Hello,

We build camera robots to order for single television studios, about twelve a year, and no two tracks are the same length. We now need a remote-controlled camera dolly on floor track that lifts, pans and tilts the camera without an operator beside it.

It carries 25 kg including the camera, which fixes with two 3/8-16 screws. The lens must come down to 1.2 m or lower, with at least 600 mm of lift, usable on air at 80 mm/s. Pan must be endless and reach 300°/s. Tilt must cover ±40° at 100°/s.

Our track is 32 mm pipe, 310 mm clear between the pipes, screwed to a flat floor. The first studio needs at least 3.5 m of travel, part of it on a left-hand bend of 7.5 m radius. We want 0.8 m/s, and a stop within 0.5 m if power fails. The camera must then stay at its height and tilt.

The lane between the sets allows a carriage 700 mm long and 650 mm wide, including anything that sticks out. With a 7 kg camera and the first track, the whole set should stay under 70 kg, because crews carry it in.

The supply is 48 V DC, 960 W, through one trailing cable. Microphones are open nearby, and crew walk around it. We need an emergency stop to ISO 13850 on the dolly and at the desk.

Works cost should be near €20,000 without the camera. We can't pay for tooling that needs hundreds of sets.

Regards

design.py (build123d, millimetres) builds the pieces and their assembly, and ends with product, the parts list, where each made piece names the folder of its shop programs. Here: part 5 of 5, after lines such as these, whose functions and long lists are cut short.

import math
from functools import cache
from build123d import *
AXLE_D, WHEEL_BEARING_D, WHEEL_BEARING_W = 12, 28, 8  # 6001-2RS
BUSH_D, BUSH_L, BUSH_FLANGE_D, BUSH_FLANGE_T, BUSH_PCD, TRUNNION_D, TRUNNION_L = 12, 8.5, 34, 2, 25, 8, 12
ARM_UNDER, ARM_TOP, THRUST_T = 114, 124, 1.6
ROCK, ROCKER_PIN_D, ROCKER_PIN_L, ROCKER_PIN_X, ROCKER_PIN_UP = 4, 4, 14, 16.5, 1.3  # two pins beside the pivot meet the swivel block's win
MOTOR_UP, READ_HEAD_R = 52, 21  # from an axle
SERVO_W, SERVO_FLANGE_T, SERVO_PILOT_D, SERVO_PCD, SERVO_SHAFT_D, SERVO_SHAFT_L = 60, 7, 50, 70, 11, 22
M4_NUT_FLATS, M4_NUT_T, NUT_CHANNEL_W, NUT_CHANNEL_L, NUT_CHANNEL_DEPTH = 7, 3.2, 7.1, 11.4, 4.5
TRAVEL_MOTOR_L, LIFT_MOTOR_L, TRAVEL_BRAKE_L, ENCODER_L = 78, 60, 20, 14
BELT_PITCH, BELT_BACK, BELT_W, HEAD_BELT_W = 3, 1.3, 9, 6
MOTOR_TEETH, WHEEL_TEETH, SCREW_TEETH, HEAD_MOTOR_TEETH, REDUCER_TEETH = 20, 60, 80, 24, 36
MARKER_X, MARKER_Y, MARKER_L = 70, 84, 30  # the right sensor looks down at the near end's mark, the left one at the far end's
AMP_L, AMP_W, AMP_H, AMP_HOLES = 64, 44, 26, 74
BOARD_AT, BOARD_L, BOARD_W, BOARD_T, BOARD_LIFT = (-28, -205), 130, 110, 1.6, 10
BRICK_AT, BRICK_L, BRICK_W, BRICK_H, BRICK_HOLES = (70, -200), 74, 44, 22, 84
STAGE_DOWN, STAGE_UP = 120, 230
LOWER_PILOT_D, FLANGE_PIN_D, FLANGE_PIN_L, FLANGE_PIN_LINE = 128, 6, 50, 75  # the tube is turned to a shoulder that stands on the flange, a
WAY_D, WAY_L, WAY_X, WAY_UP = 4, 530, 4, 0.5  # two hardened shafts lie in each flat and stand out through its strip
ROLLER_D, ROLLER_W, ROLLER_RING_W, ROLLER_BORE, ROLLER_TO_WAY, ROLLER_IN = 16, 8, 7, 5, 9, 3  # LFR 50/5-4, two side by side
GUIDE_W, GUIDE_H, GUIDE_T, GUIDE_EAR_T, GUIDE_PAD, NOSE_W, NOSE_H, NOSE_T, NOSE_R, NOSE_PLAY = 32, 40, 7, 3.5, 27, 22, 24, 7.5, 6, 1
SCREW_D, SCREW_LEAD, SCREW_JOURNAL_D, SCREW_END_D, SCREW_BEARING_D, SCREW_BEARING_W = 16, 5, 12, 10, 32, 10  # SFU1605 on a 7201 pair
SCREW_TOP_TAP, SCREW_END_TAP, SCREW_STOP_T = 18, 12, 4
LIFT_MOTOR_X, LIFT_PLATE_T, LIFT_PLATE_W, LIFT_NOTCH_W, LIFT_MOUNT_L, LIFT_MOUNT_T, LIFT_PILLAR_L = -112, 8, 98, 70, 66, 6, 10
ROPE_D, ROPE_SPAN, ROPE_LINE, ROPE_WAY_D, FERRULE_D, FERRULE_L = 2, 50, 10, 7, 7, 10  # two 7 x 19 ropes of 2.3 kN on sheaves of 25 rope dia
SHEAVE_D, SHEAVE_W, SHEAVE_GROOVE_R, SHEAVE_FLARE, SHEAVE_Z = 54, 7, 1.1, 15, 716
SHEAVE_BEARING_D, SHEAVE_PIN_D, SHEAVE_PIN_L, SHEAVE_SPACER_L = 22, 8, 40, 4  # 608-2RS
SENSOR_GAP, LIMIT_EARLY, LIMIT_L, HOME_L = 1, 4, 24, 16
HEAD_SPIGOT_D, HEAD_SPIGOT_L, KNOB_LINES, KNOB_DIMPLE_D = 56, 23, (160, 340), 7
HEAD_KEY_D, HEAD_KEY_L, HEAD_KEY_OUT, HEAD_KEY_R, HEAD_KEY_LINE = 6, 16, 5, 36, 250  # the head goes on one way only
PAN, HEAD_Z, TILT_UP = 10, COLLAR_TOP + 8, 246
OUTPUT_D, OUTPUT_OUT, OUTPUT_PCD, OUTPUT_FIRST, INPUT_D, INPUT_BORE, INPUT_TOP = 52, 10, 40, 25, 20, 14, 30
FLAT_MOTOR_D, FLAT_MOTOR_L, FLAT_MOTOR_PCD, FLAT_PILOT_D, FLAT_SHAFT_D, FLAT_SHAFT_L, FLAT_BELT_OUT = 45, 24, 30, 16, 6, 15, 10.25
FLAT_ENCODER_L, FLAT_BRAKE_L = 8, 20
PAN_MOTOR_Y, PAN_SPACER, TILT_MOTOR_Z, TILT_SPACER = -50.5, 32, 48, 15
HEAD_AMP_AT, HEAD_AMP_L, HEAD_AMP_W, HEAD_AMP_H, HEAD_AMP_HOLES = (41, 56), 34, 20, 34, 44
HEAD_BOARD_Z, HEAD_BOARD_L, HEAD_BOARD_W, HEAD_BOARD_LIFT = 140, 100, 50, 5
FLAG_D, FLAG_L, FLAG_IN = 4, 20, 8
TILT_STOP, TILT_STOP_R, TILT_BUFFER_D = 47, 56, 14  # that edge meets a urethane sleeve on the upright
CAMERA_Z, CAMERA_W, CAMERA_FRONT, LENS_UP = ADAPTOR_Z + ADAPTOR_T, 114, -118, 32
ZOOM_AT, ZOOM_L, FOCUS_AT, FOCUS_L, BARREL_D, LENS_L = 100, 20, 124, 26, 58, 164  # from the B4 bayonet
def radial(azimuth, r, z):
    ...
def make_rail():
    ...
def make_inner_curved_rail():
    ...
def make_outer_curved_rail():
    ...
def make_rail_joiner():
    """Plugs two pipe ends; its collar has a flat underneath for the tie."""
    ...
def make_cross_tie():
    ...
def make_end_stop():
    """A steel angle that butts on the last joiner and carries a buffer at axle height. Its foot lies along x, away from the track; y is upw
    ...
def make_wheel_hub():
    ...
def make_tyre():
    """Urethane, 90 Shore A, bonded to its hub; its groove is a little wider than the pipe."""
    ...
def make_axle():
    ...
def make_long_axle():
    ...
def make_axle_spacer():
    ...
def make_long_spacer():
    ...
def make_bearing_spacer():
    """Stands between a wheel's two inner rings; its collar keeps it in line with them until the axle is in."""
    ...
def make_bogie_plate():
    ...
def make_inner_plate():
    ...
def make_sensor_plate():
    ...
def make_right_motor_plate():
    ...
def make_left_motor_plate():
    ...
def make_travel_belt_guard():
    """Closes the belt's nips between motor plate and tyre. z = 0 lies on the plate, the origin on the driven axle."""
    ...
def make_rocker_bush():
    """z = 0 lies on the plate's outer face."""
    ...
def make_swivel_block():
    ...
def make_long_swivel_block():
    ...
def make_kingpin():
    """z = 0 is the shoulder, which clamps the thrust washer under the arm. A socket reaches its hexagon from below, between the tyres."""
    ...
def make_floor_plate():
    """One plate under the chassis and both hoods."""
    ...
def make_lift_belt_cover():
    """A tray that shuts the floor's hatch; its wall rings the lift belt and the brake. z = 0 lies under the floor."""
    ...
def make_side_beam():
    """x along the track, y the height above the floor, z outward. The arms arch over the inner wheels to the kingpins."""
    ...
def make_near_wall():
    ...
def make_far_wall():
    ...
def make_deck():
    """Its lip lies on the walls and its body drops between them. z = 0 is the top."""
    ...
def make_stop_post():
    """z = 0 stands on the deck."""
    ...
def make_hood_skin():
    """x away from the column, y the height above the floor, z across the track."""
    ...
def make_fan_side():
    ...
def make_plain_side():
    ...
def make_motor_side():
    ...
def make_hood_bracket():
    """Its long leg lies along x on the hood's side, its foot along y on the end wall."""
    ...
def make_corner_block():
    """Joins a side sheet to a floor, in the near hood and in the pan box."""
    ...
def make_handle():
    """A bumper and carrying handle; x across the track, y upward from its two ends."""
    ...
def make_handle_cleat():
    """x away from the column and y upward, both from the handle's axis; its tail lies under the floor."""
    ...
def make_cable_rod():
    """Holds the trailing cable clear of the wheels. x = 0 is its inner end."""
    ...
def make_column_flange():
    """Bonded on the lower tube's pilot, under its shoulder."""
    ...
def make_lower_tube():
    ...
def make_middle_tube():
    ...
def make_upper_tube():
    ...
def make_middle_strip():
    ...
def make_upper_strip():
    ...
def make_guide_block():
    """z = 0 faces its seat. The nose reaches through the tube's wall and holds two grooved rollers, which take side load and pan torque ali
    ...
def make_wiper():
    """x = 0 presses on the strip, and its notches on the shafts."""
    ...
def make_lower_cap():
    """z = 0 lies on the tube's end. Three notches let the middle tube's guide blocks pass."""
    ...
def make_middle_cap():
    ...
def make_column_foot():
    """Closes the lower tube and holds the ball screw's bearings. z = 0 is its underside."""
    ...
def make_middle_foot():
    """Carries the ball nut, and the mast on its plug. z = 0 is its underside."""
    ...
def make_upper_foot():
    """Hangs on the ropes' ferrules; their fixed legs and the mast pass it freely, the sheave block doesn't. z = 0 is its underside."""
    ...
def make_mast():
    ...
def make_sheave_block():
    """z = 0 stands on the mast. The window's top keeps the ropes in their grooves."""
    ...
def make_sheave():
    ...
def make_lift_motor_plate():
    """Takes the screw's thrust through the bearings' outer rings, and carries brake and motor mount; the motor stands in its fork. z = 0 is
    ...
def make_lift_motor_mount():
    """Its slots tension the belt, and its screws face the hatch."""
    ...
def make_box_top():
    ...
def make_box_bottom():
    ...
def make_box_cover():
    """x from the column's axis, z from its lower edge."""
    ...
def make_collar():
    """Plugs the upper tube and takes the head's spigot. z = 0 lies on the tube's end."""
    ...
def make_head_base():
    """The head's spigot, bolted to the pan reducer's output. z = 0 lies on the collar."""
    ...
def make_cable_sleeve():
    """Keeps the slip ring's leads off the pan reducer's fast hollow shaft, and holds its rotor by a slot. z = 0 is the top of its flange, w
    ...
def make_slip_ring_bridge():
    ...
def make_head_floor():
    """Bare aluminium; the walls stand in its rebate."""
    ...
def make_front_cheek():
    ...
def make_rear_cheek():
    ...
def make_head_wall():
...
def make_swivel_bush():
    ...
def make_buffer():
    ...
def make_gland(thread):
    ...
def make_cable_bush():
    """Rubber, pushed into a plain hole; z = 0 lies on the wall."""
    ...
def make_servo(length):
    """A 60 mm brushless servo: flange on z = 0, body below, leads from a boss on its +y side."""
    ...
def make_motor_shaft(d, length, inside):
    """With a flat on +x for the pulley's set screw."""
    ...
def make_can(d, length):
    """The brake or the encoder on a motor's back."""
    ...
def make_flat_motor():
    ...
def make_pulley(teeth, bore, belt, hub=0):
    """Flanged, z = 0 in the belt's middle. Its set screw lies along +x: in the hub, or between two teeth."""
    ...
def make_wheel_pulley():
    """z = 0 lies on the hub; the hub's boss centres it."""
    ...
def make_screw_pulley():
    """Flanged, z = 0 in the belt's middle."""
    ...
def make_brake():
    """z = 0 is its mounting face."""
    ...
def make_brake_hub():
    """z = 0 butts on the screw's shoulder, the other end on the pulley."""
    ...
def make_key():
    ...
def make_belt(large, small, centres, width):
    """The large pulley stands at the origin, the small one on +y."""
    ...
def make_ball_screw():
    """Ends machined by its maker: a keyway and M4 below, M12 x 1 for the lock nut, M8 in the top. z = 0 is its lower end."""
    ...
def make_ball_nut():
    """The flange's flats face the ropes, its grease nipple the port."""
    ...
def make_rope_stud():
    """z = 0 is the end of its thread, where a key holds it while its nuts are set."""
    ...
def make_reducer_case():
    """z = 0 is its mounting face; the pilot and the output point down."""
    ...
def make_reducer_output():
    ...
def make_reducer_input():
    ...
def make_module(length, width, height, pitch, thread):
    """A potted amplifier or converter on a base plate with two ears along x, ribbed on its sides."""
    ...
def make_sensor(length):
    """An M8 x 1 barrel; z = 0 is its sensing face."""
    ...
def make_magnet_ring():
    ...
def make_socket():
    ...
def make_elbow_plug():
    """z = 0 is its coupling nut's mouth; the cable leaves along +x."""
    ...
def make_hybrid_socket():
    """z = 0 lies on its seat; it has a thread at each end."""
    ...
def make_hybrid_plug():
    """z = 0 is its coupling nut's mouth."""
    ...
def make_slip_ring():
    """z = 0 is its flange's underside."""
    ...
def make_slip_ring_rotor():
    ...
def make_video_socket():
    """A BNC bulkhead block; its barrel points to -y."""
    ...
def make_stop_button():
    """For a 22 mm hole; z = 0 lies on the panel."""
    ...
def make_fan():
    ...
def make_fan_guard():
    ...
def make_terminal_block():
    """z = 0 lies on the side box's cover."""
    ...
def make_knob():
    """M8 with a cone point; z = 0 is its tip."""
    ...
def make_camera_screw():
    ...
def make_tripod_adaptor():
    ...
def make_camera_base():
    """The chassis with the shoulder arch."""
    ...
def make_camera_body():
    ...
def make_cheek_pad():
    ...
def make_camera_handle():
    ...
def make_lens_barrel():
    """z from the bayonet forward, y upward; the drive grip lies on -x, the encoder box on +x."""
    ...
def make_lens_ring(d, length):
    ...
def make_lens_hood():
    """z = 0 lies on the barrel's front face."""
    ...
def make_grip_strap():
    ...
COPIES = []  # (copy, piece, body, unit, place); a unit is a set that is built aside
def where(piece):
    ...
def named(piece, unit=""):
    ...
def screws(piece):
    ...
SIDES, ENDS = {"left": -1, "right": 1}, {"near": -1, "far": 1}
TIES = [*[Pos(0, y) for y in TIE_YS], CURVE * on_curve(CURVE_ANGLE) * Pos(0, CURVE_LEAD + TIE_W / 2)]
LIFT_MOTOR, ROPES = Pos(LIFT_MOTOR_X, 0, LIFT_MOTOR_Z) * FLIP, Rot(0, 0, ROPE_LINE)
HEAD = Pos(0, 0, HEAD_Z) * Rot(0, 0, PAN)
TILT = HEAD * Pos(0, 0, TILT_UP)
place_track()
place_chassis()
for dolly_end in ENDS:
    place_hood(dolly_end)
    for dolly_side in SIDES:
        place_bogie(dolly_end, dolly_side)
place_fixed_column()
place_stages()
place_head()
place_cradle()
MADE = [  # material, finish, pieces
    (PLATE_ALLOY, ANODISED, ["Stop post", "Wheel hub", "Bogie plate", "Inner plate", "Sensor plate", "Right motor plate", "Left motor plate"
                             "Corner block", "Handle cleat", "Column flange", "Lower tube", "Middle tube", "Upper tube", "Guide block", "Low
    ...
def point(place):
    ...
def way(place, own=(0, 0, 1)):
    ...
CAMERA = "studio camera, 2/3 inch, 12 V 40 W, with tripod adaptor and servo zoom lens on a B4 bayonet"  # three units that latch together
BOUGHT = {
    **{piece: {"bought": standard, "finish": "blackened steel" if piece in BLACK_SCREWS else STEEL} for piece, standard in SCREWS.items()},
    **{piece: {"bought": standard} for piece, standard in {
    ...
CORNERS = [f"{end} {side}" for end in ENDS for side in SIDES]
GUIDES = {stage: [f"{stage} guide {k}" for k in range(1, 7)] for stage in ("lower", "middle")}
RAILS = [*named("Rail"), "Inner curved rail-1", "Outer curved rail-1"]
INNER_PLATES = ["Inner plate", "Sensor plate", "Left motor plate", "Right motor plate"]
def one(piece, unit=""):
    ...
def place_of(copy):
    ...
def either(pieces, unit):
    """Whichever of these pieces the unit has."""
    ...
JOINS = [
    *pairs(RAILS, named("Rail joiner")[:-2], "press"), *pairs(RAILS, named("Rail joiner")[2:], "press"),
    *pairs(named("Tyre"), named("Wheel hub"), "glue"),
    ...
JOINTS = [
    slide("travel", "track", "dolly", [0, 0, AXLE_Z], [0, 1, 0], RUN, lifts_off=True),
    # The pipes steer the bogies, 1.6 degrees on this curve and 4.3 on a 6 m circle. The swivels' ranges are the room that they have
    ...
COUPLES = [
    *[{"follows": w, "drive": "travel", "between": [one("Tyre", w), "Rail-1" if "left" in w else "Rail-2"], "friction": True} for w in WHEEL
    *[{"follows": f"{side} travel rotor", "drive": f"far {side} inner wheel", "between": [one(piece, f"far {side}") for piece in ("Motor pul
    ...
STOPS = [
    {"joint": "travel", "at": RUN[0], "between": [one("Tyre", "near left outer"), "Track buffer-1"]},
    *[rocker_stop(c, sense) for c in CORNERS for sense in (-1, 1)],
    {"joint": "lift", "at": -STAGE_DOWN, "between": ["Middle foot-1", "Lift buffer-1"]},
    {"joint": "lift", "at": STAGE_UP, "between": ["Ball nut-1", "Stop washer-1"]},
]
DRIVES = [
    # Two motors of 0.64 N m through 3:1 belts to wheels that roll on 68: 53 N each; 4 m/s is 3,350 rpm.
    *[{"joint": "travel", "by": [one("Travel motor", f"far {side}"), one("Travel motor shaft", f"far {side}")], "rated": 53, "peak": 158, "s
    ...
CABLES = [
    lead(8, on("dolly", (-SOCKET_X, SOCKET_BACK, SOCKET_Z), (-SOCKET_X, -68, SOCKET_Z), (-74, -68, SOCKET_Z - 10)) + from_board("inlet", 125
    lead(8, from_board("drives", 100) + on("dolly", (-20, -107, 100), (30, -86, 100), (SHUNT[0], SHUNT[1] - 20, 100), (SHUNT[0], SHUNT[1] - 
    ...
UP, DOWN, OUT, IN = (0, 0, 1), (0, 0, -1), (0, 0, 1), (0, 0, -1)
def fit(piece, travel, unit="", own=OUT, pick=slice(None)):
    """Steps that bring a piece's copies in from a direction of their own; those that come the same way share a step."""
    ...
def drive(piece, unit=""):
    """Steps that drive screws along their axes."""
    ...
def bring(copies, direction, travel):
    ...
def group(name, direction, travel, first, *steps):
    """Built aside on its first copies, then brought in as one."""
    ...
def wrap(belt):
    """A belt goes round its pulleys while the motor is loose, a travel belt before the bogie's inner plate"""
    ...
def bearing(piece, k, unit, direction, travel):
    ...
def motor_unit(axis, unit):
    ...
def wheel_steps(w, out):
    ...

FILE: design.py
def bogie_steps(corner):
    end, side = corner.split()
    back = (-SIDES[side], 0, 0)
    motor = [*fit("Servo nut", 6, corner), *group(f"{corner} motor", back, 30, motor_unit("Travel", corner), fit("Motor pulley", 20, corner), drive("Motor pulley set screw", corner)), *drive("Servo screw", corner),
             *fit("Travel belt guard", 20, corner), *drive("Guard screw", corner)] if end == "far" else []
    return [*group(f"{corner} bogie", (0, ENDS[end], 0), 260, named("Bogie plate", corner), *[wheel_steps(f"{corner} {which} wheel", (SIDES[side], 0, 0)) for which in ("inner", "outer")],
                   group(f"{corner} inside", back, 24, named(either(INNER_PLATES, corner), corner), fit("Rocker stop pin", 10, corner), motor), *[wrap(copy) for copy in named("Travel belt", corner)],
                   drive("Axle screw", corner), fit("Rocker bush", 12, corner), drive("Bush screw", corner),
                   group(f"{corner} block", UP, 40, named(either(["Swivel block", "Long swivel block"], corner), corner), fit("Swivel bush", 22, corner), fit("Thrust washer", 5, corner)),
                   fit("Trunnion", 26, corner), fit("Read head", 18, corner), fit("Sensor nut", 6, corner)),
            *fit("Kingpin", 90, corner, IN), *fit("Kingpin nut", 12, corner)]


def guide_steps(stage):
    steps = []
    for g in GUIDES[stage]:
        block = place_of(one("Guide block", g))
        rollers = [step for roller in named("Guide roller", g) for step in bring([roller], way(block, IN), 16)]
        steps += group(g, way(block), 16, named("Guide block", g), rollers, fit("Roller pin", 24, g))
    return steps + drive("Guide screw", stage) + drive("Guide set screw", stage)


def hood_steps(end):
    away = (0, ENDS[end], 0)
    sides = fit("Fan side", 10, end) + fit("Plain side", 10, end, IN) + fit("Motor side", 10, end, OUT, slice(1)) + fit("Motor side", 10, end, IN, slice(1, 2))
    return [*fit("Hood bracket", 10, end, (1, 0, 0)), *drive("Bracket wall screw", end),
            *group(f"{end} hood", UP, 160, named("Hood skin", end), sides, fit("Fan", 20, end, IN), fit("Fan guard", 5, end), drive("Fan screw", end)),
            *drive("Bracket screw", end), *drive("Hood nose screw", end),
            *group(f"{end} handle", away, 50, named("Handle", end), fit("Handle cleat", 30, end, OUT, slice(1)), fit("Handle cleat", 30, end, IN, slice(1, 2)), drive("Handle screw", end)), *drive("Cleat screw", end)]


def head_drive_steps(axis, out):
    unit = axis.lower()
    return [*bring([f"{axis} reducer-1", f"{axis} reducer output-1", f"{axis} reducer input-1"], out, 20), *drive("Reducer screw", unit), *fit("Reducer pulley", 12, unit), *drive("Head pulley set screw", f"{unit} input"),
            *(fit("Long pillar", 8, unit) or fit("Short pillar", 8)),
            *group(f"{unit} motor", out, 70, motor_unit(axis, unit), fit("Motor mount", 18, unit), drive("Head motor screw", unit), fit("Head motor pulley", 12, unit), drive("Head pulley set screw", f"{unit} rotor")),
            *drive("Pillar screw", unit), *fit("Home switch", 18, unit), *fit("Sensor nut", 10, unit)]


def tie_steps(k, direction):
    unit = f"tie {k}"
    return group(unit, direction, 40, named("Cross tie", unit), bring(named("Rail joiner", unit), UP, 20), drive("Tie screw", unit))


def sheave_steps():
    steps, aside = [], way(ROPES, (1, 0, 0))
    for k, spacer in enumerate(named("Sheave spacer"), 1):
        steps += bring([spacer], aside, 30)
        if sheave := named("Sheave", f"sheave {k}"):
            steps += group(f"sheave {k}", aside, 50, sheave, bearing("Sheave bearing", 0, f"sheave {k}", way(place_of(sheave[0])), 10))
    return steps + fit("Sheave pin", 44)


ALONG, ACROSS_HEAD = (0, 1, 0), way(HEAD, (0, 1, 0))
TRACK_STEPS = [*tie_steps(0, UP), *fit("Rail", 35, "length 0"), *tie_steps(1, ALONG), *fit("Rail", 35, "length 1"), *tie_steps(2, ALONG), *bring(RAILS[-2:], ALONG, 35), *tie_steps(3, way(TIES[3], ALONG)),
               *fit("End stop", 10, own=(1, 0, 0)), *fit("Track buffer", 5), *drive("End stop screw"), *fit("End mark", 5)]
# The two ropes come made up. Each goes stud first up through the upper foot and through the sheave block's empty window. The sheaves then slide in under the ropes
# before their pin is pressed, and the studs go down through both feet while the mast still stands in the open.
MIDDLE_STEPS = group(
    "stages", UP, 650, ["Middle foot-1"], bring(["Ball screw-1", "Ball nut-1"], DOWN, 280), drive("Ball nut screw"), fit("Stop washer", 5), drive("Stop screw"), fit("Mast", 270),
    group("upper foot", UP, 280, ["Upper foot-1"], fit("Rope sleeve", 12)), group("sheave block", UP, 24, ["Sheave block-1"], sheave_steps()),
    group("upper tube", UP, 340, ["Upper tube-1"], fit("Guide shaft", 5, "upper", (0, -1, 0)), fit("Upper strip", 10), drive("Upper strip screw")), drive("Stage screw", "upper foot"),
    group("middle tube", UP, 760, ["Middle tube-1"], fit("Guide shaft", 5, "middle", (0, -1, 0)), fit("Middle strip", 10), drive("Middle strip screw")), drive("Stage screw", "middle foot"), guide_steps("middle"),
    group("middle cap", UP, 170, ["Middle cap-1"], fit("Wiper", 8, "middle", IN)), group("collar", UP, 40, ["Collar-1"], fit("Head key", 14)), drive("Stage screw", "collar"))
COLUMN_STEPS = group(
    "column", UP, 180, ["Lower tube-1"], fit("Column flange", 150, own=IN), fit("Flange pin", 52), MIDDLE_STEPS, guide_steps("lower"), group("lower cap", UP, 360, ["Lower cap-1"], fit("Wiper", 8, "lower", IN)), drive("Cap screw"),
    group("column foot", DOWN, 90, ["Column foot-1"], fit("Lift buffer", 12), fit("Rope stud", 40), fit("Rope stud nut", 16, "setting"), fit("Rope stud nut", 12, "locking")), drive("Foot screw"),
    bearing("Screw bearing", 0, "", DOWN, 62), bearing("Screw bearing", 1, "", DOWN, 52), fit("Screw lock nut", 42),
    group("deck", DOWN, 190, ["Deck-1"], fit("Video socket", 10), drive("Video socket screw"), fit("Cable bush", 12, "deck")), fit("Flange washer", 5), drive("Flange bolt"),
    group("stop button", UP, 10, ["Stop post-1"], fit("Stop button", 50), fit("Stop button nut", 56)), drive("Post screw"), fit("Limit switch", 16), fit("Sensor nut", 14, "limit"),
    fit("Lift motor plate", 42, own=IN), drive("Lift plate screw"), fit("Lift pillar", 8), fit("Screw key", 4), bring(["Lift brake-1", "Lift brake hub-1"], DOWN, 34), drive("Brake screw"),
    fit("Screw pulley", 14, own=IN), fit("Pulley washer", 4), drive("Pulley screw"),
    group("lift drive", DOWN, 90, ["Lift motor mount-1"], group("lift motor", UP, 30, motor_unit("Lift", "lift"), fit("Motor pulley", 20, "lift"), drive("Motor pulley set screw", "lift")), drive("Servo screw", "lift")),
    wrap("Lift belt-1"), drive("Lift mount screw"), bring(["Box bottom-1", "Box top-1"], (1, 0, 0), 10), drive("Box screw"), fit("Large gland", 14),
    group("box cover", (1, 0, 0), 40, ["Box cover-1"], fit("Gland", 10, "box"), fit("Gland nut", 8), fit("Terminal block", 40, own=IN), drive("Terminal screw")), drive("Box cover screw"))
DOLLY_STEPS = group(
    "dolly", UP, 100, ["Floor plate-1"], bring(named("Side beam"), UP, 20), bring(["Near wall-1", "Far wall-1"], UP, 150), drive("Floor screw"), fit("Inlet socket", 18), fit("Head socket", 18), drive("Socket screw"),
    fit("Cable bush", 12, "wall"), fit("Marker sensor", 32), fit("Sensor nut", 24, "marker"), fit("Servo amplifier", 20), fit("Shunt regulator", 20), fit("Converter", 20), drive("Module screw"), fit("Board pillar", 8), fit("Control board", 10), drive("Board screw", "chassis"), fit("Corner block", 10, "chassis"), drive("Corner screw", "chassis"), fit("Hood side screw", 10),
    COLUMN_STEPS, drive("Deck corner screw"), drive("Deck side screw"), fit("Wall washer", 5), drive("Wall screw"), fit("Cable rod", 10), drive("Rod screw"), drive("Rod tie screw"),
    fit("Lift belt cover", 32, own=IN), drive("Hatch screw"),
    *[bogie_steps(corner) for corner in CORNERS], *[hood_steps(end) for end in ENDS], fit("Elbow plug", 12))
UPRIGHT_STEPS = group(
    "upright", UP, 90, ["Upright-1"], head_drive_steps("Tilt", ACROSS_HEAD), fit("Head board pillar", 8), fit("Head board", 40), drive("Board screw", "head"), wrap("Tilt belt-1"),
    fit("Long pillar", 8, "cover"), drive("Earth screw"))
HEAD_STEPS = group(
    "head", UP, 30, ["Head floor-1"], head_drive_steps("Pan", UP), wrap("Pan belt-1"), group("head base", DOWN, 50, ["Head base-1"], fit("Home flag", 10), fit("Cable sleeve", 4)), drive("Base screw"), fit("Head amplifier", 10), drive("Head amplifier screw"),
    fit("Long pillar", 8, "bridge"), fit("Slip ring bridge", 8), drive("Pillar screw", "bridge"), bring(["Slip ring-1", "Slip ring rotor-1"], UP, 10), drive("Slip ring screw"), fit("Hybrid socket", 10),
    fit("Corner block", 10, "head"), drive("Corner screw", "head"), UPRIGHT_STEPS, drive("Upright screw"), fit("Head wall", 10), fit("Head lid", 170, own=(0, -1, 0)), drive("Lid screw"),
    fit("Front cheek", 10, own=IN), fit("Rear cheek", 10), drive("Cheek screw"), drive("Rim screw"), fit("Gland", 10, "head"), bring(["Upright cover-1"], ACROSS_HEAD, 40), drive("Pillar screw", "cover"),
    fit("Cradle arm", 20), drive("Arm screw"), group("camera plates", way(HEAD, (0, -1, 0)), 30, ["Shelf-1"], fit("Lower plate", 10, own=IN), fit("Upper plate", 10), drive("Shelf screw")), drive("Ledge screw"),
    fit("Tilt buffer", 5), fit("Tilt stop screw", 26))
CAMERA_PARTS = [f"{piece}-1" for piece, entry in BOUGHT.items() if entry["bought"] == CAMERA]
ORDER = [
    *TRACK_STEPS, *DOLLY_STEPS, *HEAD_STEPS, *fit("Hybrid plug", 16),
    *[step for k, a in enumerate(KNOB_LINES) for step in group(f"knob {k + 1}", way(radial(a, 0, 0)), 22, [named("Clamp knob")[k]], fit("Knob lock nut", 24, own=IN, pick=slice(k, k + 1)))],
    *bring(CAMERA_PARTS, UP, 120), *fit("Camera screw", 28),
]

if __name__ == "__main__":
    assembly = Compound(children=[
        *[at * make_cross_tie() for at in where("Cross tie")],  # Cross tie
        *[at * make_rail_joiner() for at in where("Rail joiner")],  # Rail joiner
        *screws("Tie screw"),  # Tie screw
        *[at * make_rail() for at in where("Rail")],  # Rail
        *[at * make_inner_curved_rail() for at in where("Inner curved rail")],  # Inner curved rail
        *[at * make_outer_curved_rail() for at in where("Outer curved rail")],  # Outer curved rail
        *[at * make_end_stop() for at in where("End stop")],  # End stop
        *screws("End stop screw"),  # End stop screw
        *[at * make_track_buffer() for at in where("Track buffer")],  # Track buffer
        *[at * make_end_mark() for at in where("End mark")],  # End mark
        *[at * make_floor_plate() for at in where("Floor plate")],  # Floor plate
        *[at * make_side_beam() for at in where("Side beam")],  # Side beam
        *[at * make_near_wall() for at in where("Near wall")],  # Near wall
        *[at * make_far_wall() for at in where("Far wall")],  # Far wall
        *screws("Floor screw"),  # Floor screw
        *[at * make_deck() for at in where("Deck")],  # Deck
        *screws("Deck corner screw"),  # Deck corner screw
        *screws("Deck side screw"),  # Deck side screw
        *[at * make_ring(10, 5.3, 1) for at in where("Wall washer")],  # Wall washer
        *screws("Wall screw"),  # Wall screw
        *[at * make_socket() for at in where("Inlet socket")],  # Inlet socket
        *[at * make_socket() for at in where("Head socket")],  # Head socket
        *screws("Socket screw"),  # Socket screw
        *[at * make_elbow_plug() for at in where("Elbow plug")],  # Elbow plug
        *[at * make_video_socket() for at in where("Video socket")],  # Video socket
        *screws("Video socket screw"),  # Video socket screw
        *[at * make_stop_post() for at in where("Stop post")],  # Stop post
        *screws("Post screw"),  # Post screw
        *[at * make_stop_button() for at in where("Stop button")],  # Stop button
        *[at * make_ring(28, 22, 6) for at in where("Stop button nut")],  # Stop button nut
        *[at * make_cable_bush() for at in where("Cable bush")],  # Cable bush
        *[at * make_sensor(MARKER_L) for at in where("Marker sensor")],  # Marker sensor
        *[at * make_nut(8, 12, 3) for at in where("Sensor nut")],  # Sensor nut
        *[at * make_lift_belt_cover() for at in where("Lift belt cover")],  # Lift belt cover
        *screws("Hatch screw"),  # Hatch screw
        *[at * make_cable_rod() for at in where("Cable rod")],  # Cable rod
        *screws("Rod screw"),  # Rod screw
        *screws("Rod tie screw"),  # Rod tie screw
        *[at * make_module(AMP_L, AMP_W, AMP_H, AMP_HOLES, 4) for at in where("Servo amplifier")],  # Servo amplifier
        *[at * make_module(AMP_L, AMP_W, AMP_H, AMP_HOLES, 4) for at in where("Shunt regulator")],  # Shunt regulator
        *[at * make_module(BRICK_L, BRICK_W, BRICK_H, BRICK_HOLES, 4) for at in where("Converter")],  # Converter
        *screws("Module screw"),  # Module screw
        *[at * make_spacer(3, BOARD_LIFT) for at in where("Board pillar")],  # Board pillar
        *[at * make_control_board() for at in where("Control board")],  # Control board
        *screws("Board screw"),  # Board screw
        *[at * make_corner_block() for at in where("Corner block")],  # Corner block
        *screws("Corner screw"),  # Corner screw
        *[at * make_hood_skin() for at in where("Hood skin")],  # Hood skin

        *[at * make_fan_side() for at in where("Fan side")],  # Fan side
        *[at * make_plain_side() for at in where("Plain side")],  # Plain side
        *[at * make_hood_bracket() for at in where("Hood bracket")],  # Hood bracket
        *screws("Bracket screw"),  # Bracket screw
        *screws("Bracket wall screw"),  # Bracket wall screw
        *screws("Hood nose screw"),  # Hood nose screw
        *[at * make_handle() for at in where("Handle")],  # Handle
        *[at * make_handle_cleat() for at in where("Handle cleat")],  # Handle cleat
        *screws("Handle screw"),  # Handle screw
        *screws("Cleat screw"),  # Cleat screw
        *[at * make_hood_stud() for at in where("Hood side screw")],  # Hood side screw
        *[at * make_fan() for at in where("Fan")],  # Fan
        *[at * make_fan_guard() for at in where("Fan guard")],  # Fan guard
        *screws("Fan screw"),  # Fan screw
        *[at * make_swivel_block() for at in where("Swivel block")],  # Swivel block
        *[at * make_swivel_bush() for at in where("Swivel bush")],  # Swivel bush
        *[at * make_shoulder_screw() for at in where("Trunnion")],  # Trunnion
        *[at * make_kingpin() for at in where("Kingpin")],  # Kingpin
        *[at * make_ring(16, 8.4, THRUST_T) for at in where("Thrust washer")],  # Thrust washer
        *[at * make_dome_nut() for at in where("Kingpin nut")],  # Kingpin nut
        *[at * make_bogie_plate() for at in where("Bogie plate")],  # Bogie plate
        *[at * make_inner_plate() for at in where("Inner plate")],  # Inner plate
        *[at * make_dowel(ROCKER_PIN_D, ROCKER_PIN_L) for at in where("Rocker stop pin")],  # Rocker stop pin
        *[at * make_rocker_bush() for at in where("Rocker bush")],  # Rocker bush
        *screws("Bush screw"),  # Bush screw
        *screws("Axle screw"),  # Axle screw
        *[at * make_wheel_hub() for at in where("Wheel hub")],  # Wheel hub
        *[at * make_tyre() for at in where("Tyre")],  # Tyre
        *[at * make_ring(WHEEL_BEARING_D, 17.7, WHEEL_BEARING_W) for at in where("Wheel bearing outer ring")],  # Wheel bearing outer ring
        *[at * make_ring(17.1, AXLE_D, WHEEL_BEARING_W) for at in where("Wheel bearing inner ring")],  # Wheel bearing inner ring
        *[at * make_bearing_spacer() for at in where("Bearing spacer")],  # Bearing spacer
        *[at * make_axle() for at in where("Axle")],  # Axle
        *[at * make_axle_spacer() for at in where("Axle spacer")],  # Axle spacer
        *[at * make_sensor_plate() for at in where("Sensor plate")],  # Sensor plate
        *[at * make_magnet_ring() for at in where("Magnet ring")],  # Magnet ring
        *[at * make_sensor(HOME_L) for at in where("Read head")],  # Read head
        *[at * make_motor_side() for at in where("Motor side")],  # Motor side
        *[at * make_long_swivel_block() for at in where("Long swivel block")],  # Long swivel block
        *[at * make_left_motor_plate() for at in where("Left motor plate")],  # Left motor plate
        *[at * make_long_axle() for at in where("Long axle")],  # Long axle
        *[at * make_long_spacer() for at in where("Long spacer")],  # Long spacer
        *[at * make_wheel_pulley() for at in where("Wheel pulley")],  # Wheel pulley
        *screws("Wheel pulley screw"),  # Wheel pulley screw
        *[at * make_servo(TRAVEL_MOTOR_L) for at in where("Travel motor")],  # Travel motor
        *[at * make_motor_shaft(SERVO_SHAFT_D, SERVO_SHAFT_L, 40) for at in where("Travel motor shaft")],  # Travel motor shaft
        *[at * make_can(48, ENCODER_L) for at in where("Travel encoder")],  # Travel encoder
        *[at * make_can(56, TRAVEL_BRAKE_L) for at in where("Travel brake")],  # Travel brake
        *[at * make_nut(4, M4_NUT_FLATS, M4_NUT_T) for at in where("Servo nut")],  # Servo nut
        *[at * make_pulley(MOTOR_TEETH, SERVO_SHAFT_D, BELT_W, 6) for at in where("Motor pulley")],  # Motor pulley
        *screws("Motor pulley set screw"),  # Motor pulley set screw
        *screws("Servo screw"),  # Servo screw
        *[at * make_belt(WHEEL_TEETH, MOTOR_TEETH, MOTOR_UP, BELT_W) for at in where("Travel belt")],  # Travel belt
        *[at * make_travel_belt_guard() for at in where("Travel belt guard")],  # Travel belt guard
        *screws("Guard screw"),  # Guard screw
        *[at * make_right_motor_plate() for at in where("Right motor plate")],  # Right motor plate
        *[at * make_column_flange() for at in where("Column flange")],  # Column flange
        *[at * make_dowel(FLANGE_PIN_D, FLANGE_PIN_L) for at in where("Flange pin")],  # Flange pin
        *[at * make_ring(24, 13, 2.5) for at in where("Flange washer")],  # Flange washer
        *screws("Flange bolt"),  # Flange bolt
        *[at * make_lower_tube() for at in where("Lower tube")],  # Lower tube
        *[at * make_guide_block() for at in where("Guide block")],  # Guide block
        *[at * make_guide_roller() for at in where("Guide roller")],  # Guide roller
        *[at * make_dowel(ROLLER_BORE, NOSE_W) for at in where("Roller pin")],  # Roller pin
        *screws("Guide screw"),  # Guide screw
        *screws("Guide set screw"),  # Guide set screw
        *[at * make_lower_cap() for at in where("Lower cap")],  # Lower cap
        *screws("Cap screw"),  # Cap screw
        *[at * make_wiper() for at in where("Wiper")],  # Wiper
        *[at * make_sensor(LIMIT_L) for at in where("Limit switch")],  # Limit switch
        *[at * make_column_foot() for at in where("Column foot")],  # Column foot
        *screws("Foot screw"),  # Foot screw
        *[at * make_buffer() for at in where("Lift buffer")],  # Lift buffer
        *[at * make_rope_stud() for at in where("Rope stud")],  # Rope stud
        *[at * make_nut(4, M4_NUT_FLATS, M4_NUT_T) for at in where("Rope stud nut")],  # Rope stud nut
        *[at * make_ring(SCREW_BEARING_D, 22, SCREW_BEARING_W) for at in where("Screw bearing outer ring")],  # Screw bearing outer ring
        *[at * make_ring(21.8, SCREW_JOURNAL_D, SCREW_BEARING_W) for at in where("Screw bearing inner ring")],  # Screw bearing inner ring
        *[at * make_ball_screw() for at in where("Ball screw")],  # Ball screw
        *[at * make_nut(12, 18, 6) for at in where("Screw lock nut")],  # Screw lock nut
        *[at * make_ring(23, 8.4, SCREW_STOP_T) for at in where("Stop washer")],  # Stop washer
        *screws("Stop screw"),  # Stop screw
        *[at * make_screw_pulley() for at in where("Screw pulley")],  # Screw pulley
        *[at * make_key() for at in where("Screw key")],  # Screw key
        *[at * make_ring(12, 4.3, 1) for at in where("Pulley washer")],  # Pulley washer
        *screws("Pulley screw"),  # Pulley screw
        *[at * make_lift_motor_plate() for at in where("Lift motor plate")],  # Lift motor plate
        *screws("Lift plate screw"),  # Lift plate screw
        *[at * make_spacer(5, LIFT_PILLAR_L) for at in where("Lift pillar")],  # Lift pillar
        *[at * make_lift_motor_mount() for at in where("Lift motor mount")],  # Lift motor mount
        *screws("Lift mount screw"),  # Lift mount screw
        *[at * make_servo(LIFT_MOTOR_L) for at in where("Lift motor")],  # Lift motor
        *[at * make_motor_shaft(SERVO_SHAFT_D, SERVO_SHAFT_L, 40) for at in where("Lift motor shaft")],  # Lift motor shaft
        *[at * make_can(48, ENCODER_L) for at in where("Lift encoder")],  # Lift encoder
        *[at * make_brake() for at in where("Lift brake")],  # Lift brake
        *[at * make_brake_hub() for at in where("Lift brake hub")],  # Lift brake hub
        *screws("Brake screw"),  # Brake screw
        *[at * make_belt(SCREW_TEETH, MOTOR_TEETH, -LIFT_MOTOR_X, BELT_W) for at in where("Lift belt")],  # Lift belt
        *[at * make_box_bottom() for at in where("Box bottom")],  # Box bottom
        *[at * make_box_top() for at in where("Box top")],  # Box top
        *screws("Box screw"),  # Box screw
        *[at * make_box_cover() for at in where("Box cover")],  # Box cover
        *screws("Box cover screw"),  # Box cover screw
        *[at * make_terminal_block() for at in where("Terminal block")],  # Terminal block
        *screws("Terminal screw"),  # Terminal screw
        *[at * make_gland(16) for at in where("Large gland")],  # Large gland
        *[at * make_gland(12) for at in where("Gland")],  # Gland
        *[at * make_nut(12, 18, 6) for at in where("Gland nut")],  # Gland nut
        *[at * make_middle_tube() for at in where("Middle tube")],  # Middle tube
        *[at * make_upper_tube() for at in where("Upper tube")],  # Upper tube
        *[at * make_middle_strip() for at in where("Middle strip")],  # Middle strip
        *[at * make_dowel(WAY_D, WAY_L) for at in where("Guide shaft")],  # Guide shaft
        *screws("Middle strip screw"),  # Middle strip screw
        *[at * make_upper_strip() for at in where("Upper strip")],  # Upper strip
        *screws("Upper strip screw"),  # Upper strip screw
        *[at * make_middle_cap() for at in where("Middle cap")],  # Middle cap
        *[at * make_sheave() for at in where("Sheave")],  # Sheave
        *[at * make_ring(SHEAVE_BEARING_D, 13.1, SHEAVE_W) for at in where("Sheave bearing outer ring")],  # Sheave bearing outer ring
        *[at * make_ring(12.5, SHEAVE_PIN_D, SHEAVE_W) for at in where("Sheave bearing inner ring")],  # Sheave bearing inner ring
        *[at * make_ring(12, 8.2, SHEAVE_SPACER_L) for at in where("Sheave spacer")],  # Sheave spacer
        *[at * make_dowel(SHEAVE_PIN_D, SHEAVE_PIN_L) for at in where("Sheave pin")],  # Sheave pin
        *[at * make_sheave_block() for at in where("Sheave block")],  # Sheave block
        *[at * make_mast() for at in where("Mast")],  # Mast
        *[at * make_middle_foot() for at in where("Middle foot")],  # Middle foot
        *screws("Stage screw"),  # Stage screw
        *[at * make_ball_nut() for at in where("Ball nut")],  # Ball nut
        *screws("Ball nut screw"),  # Ball nut screw
        *[at * make_upper_foot() for at in where("Upper foot")],  # Upper foot
        *[at * make_ring(FERRULE_D, ROPE_D, FERRULE_L) for at in where("Rope sleeve")],  # Rope sleeve
        *[at * make_collar() for at in where("Collar")],  # Collar
        *[at * make_dowel(HEAD_KEY_D, HEAD_KEY_L) for at in where("Head key")],  # Head key
        *[at * make_knob() for at in where("Clamp knob")],  # Clamp knob
        *[at * make_nut(8, 13, 4) for at in where("Knob lock nut")],  # Knob lock nut
        *[at * make_head_base() for at in where("Head base")],  # Head base
        *screws("Base screw"),  # Base screw
        *[at * make_dowel(FLAG_D, FLAG_L) for at in where("Home flag")],  # Home flag
        *[at * make_cable_sleeve() for at in where("Cable sleeve")],  # Cable sleeve
        *[at * make_hybrid_socket() for at in where("Hybrid socket")],  # Hybrid socket
        *[at * make_hybrid_plug() for at in where("Hybrid plug")],  # Hybrid plug
        *[at * make_slip_ring_bridge() for at in where("Slip ring bridge")],  # Slip ring bridge
        *[at * make_slip_ring() for at in where("Slip ring")],  # Slip ring
        *[at * make_slip_ring_rotor() for at in where("Slip ring rotor")],  # Slip ring rotor
        *screws("Slip ring screw"),  # Slip ring screw
        *[at * make_head_floor() for at in where("Head floor")],  # Head floor
        *[at * make_reducer_case() for at in where("Pan reducer")],  # Pan reducer
        *[at * make_reducer_output() for at in where("Pan reducer output")],  # Pan reducer output
        *[at * make_reducer_input() for at in where("Pan reducer input")],  # Pan reducer input
        *screws("Reducer screw"),  # Reducer screw
        *[at * make_pulley(REDUCER_TEETH, INPUT_D, HEAD_BELT_W) for at in where("Reducer pulley")],  # Reducer pulley
        *screws("Head pulley set screw"),  # Head pulley set screw
        *[at * make_belt(REDUCER_TEETH, HEAD_MOTOR_TEETH, -PAN_MOTOR_Y, HEAD_BELT_W) for at in where("Pan belt")],  # Pan belt
        *[at * make_flat_motor() for at in where("Pan motor")],  # Pan motor
        *[at * make_motor_shaft(FLAT_SHAFT_D, FLAT_SHAFT_L, 20) for at in where("Pan motor shaft")],  # Pan motor shaft
        *[at * make_can(36, FLAT_ENCODER_L) for at in where("Pan encoder")],  # Pan encoder
        *[at * make_motor_mount() for at in where("Motor mount")],  # Motor mount
        *screws("Head motor screw"),  # Head motor screw
        *[at * make_pulley(HEAD_MOTOR_TEETH, FLAT_SHAFT_D, HEAD_BELT_W) for at in where("Head motor pulley")],  # Head motor pulley
        *[at * make_spacer(4, PAN_SPACER) for at in where("Long pillar")],  # Long pillar
        *screws("Pillar screw"),  # Pillar screw
        *[at * make_module(HEAD_AMP_L, HEAD_AMP_W, HEAD_AMP_H, HEAD_AMP_HOLES, 3) for at in where("Head amplifier")],  # Head amplifier
        *screws("Head amplifier screw"),  # Head amplifier screw
        *[at * make_sensor(HOME_L) for at in where("Home switch")],  # Home switch
        *[at * make_upright() for at in where("Upright")],  # Upright
        *screws("Upright screw"),  # Upright screw
        *[at * make_reducer_case() for at in where("Tilt reducer")],  # Tilt reducer
        *[at * make_reducer_output() for at in where("Tilt reducer output")],  # Tilt reducer output
        *[at * make_reducer_input() for at in where("Tilt reducer input")],  # Tilt reducer input
        *[at * make_belt(REDUCER_TEETH, HEAD_MOTOR_TEETH, TILT_UP - TILT_MOTOR_Z, HEAD_BELT_W) for at in where("Tilt belt")],  # Tilt belt
        *[at * make_flat_motor() for at in where("Tilt motor")],  # Tilt motor
        *[at * make_motor_shaft(FLAT_SHAFT_D, FLAT_SHAFT_L, 20) for at in where("Tilt motor shaft")],  # Tilt motor shaft
        *[at * make_can(36, FLAT_ENCODER_L) for at in where("Tilt encoder")],  # Tilt encoder
        *[at * make_can(42, FLAT_BRAKE_L) for at in where("Tilt brake")],  # Tilt brake
        *[at * make_spacer(4, TILT_SPACER) for at in where("Short pillar")],  # Short pillar
        *[at * make_spacer(3, HEAD_BOARD_LIFT) for at in where("Head board pillar")],  # Head board pillar
        *[at * make_head_board() for at in where("Head board")],  # Head board
        *screws("Earth screw"),  # Earth screw
        *[at * make_ring(TILT_BUFFER_D, TRUNNION_D, TRUNNION_L) for at in where("Tilt buffer")],  # Tilt buffer
        *[at * make_shoulder_screw() for at in where("Tilt stop screw")],  # Tilt stop screw
        *[at * make_front_cheek() for at in where("Front cheek")],  # Front cheek
        *[at * make_rear_cheek() for at in where("Rear cheek")],  # Rear cheek
        *screws("Cheek screw"),  # Cheek screw
        *[at * make_head_wall() for at in where("Head wall")],  # Head wall
        *screws("Rim screw"),  # Rim screw
        *[at * make_head_lid() for at in where("Head lid")],  # Head lid
        *screws("Lid screw"),  # Lid screw
        *[at * make_upright_cover() for at in where("Upright cover")],  # Upright cover
        *[at * make_cradle_arm() for at in where("Cradle arm")],  # Cradle arm
        *screws("Arm screw"),  # Arm screw
        *[at * make_lower_plate() for at in where("Lower plate")],  # Lower plate
        *[at * make_shelf() for at in where("Shelf")],  # Shelf
        *[at * make_upper_plate() for at in where("Upper plate")],  # Upper plate
        *screws("Ledge screw"),  # Ledge screw
        *screws("Shelf screw"),  # Shelf screw
        *[at * make_camera_screw() for at in where("Camera screw")],  # Camera screw
        *[at * make_tripod_adaptor() for at in where("Tripod adaptor")],  # Tripod adaptor
        *[at * make_camera_base() for at in where("Camera base")],  # Camera base
        *[at * make_camera_body() for at in where("Camera body")],  # Camera body
        *[at * make_cheek_pad() for at in where("Cheek pad")],  # Cheek pad
        *[at * make_camera_handle() for at in where("Camera handle")],  # Camera handle
        *[at * make_lens_barrel() for at in where("Lens barrel")],  # Lens barrel
        *[at * make_grip_strap() for at in where("Grip strap")],  # Grip strap
        *[at * make_lens_hood() for at in where("Lens hood")],  # Lens hood
        *[at * make_lens_ring(68, ZOOM_L) for at in where("Zoom ring")],  # Zoom ring
        *[at * make_lens_ring(74, FOCUS_L) for at in where("Focus ring")],  # Focus ring
    ])
    product = {
        "name": "Robotic camera dolly on pipe track",
        "yearly": 12,
        "pieces": {**{piece: {"folder": piece.lower().replace(" ", "_"), "material": material, "finish": finish} for material, finish, pieces in MADE for piece in pieces}, **BOUGHT},
        "bodies": {body: [copy for copy, _, of, _, _ in COPIES if of == body] for body in dict.fromkeys(body for _, _, body, _, _ in COPIES)},
        "joins": JOINS,
        "joints": JOINTS,
        "stops": STOPS,
        "couples": COUPLES,
        "drives": DRIVES,
        "tools": [{"on": "Upper plate-1", "at": point(TILT * Pos(0, 0, LENS_UP)), "payload_kg": 25}],
        "carries": [{"on": ["Upper plate-1"], "newtons": 245}],
        "cables": CABLES,
        "order": ORDER,
        "stands": False,  # ties and end stops are screwed to the studio floor, the marks stuck on it; the dolly only rests on the pipes, and tips at 10.3 degrees with 25 kg at full height
        "mounted": named("Cross tie") + named("End stop") + named("End mark"),
        "show": [
            {"move": {"travel": 700, "lift": -110, "pan": 40, "tilt": 15}, "seconds": 1.8},
            {"move": {"travel": 1400, "lift": 220, "pan": 130, "tilt": -30, "zoom": 40, "focus": -50}, "seconds": 2.4},
            {"move": {"travel": 0, "lift": 0, "pan": 0, "tilt": 0, "zoom": 0, "focus": 0}, "seconds": 2.4},
        ],
        "spec": {"grams": 60000, "volts": 48, "watts": 960, "work": [{"drive": "lift", "by": "motor", "out": "upper lift", "travel": STAGE_DOWN + STAGE_UP, "newtons": 330, "rated": 1900}]},
    }
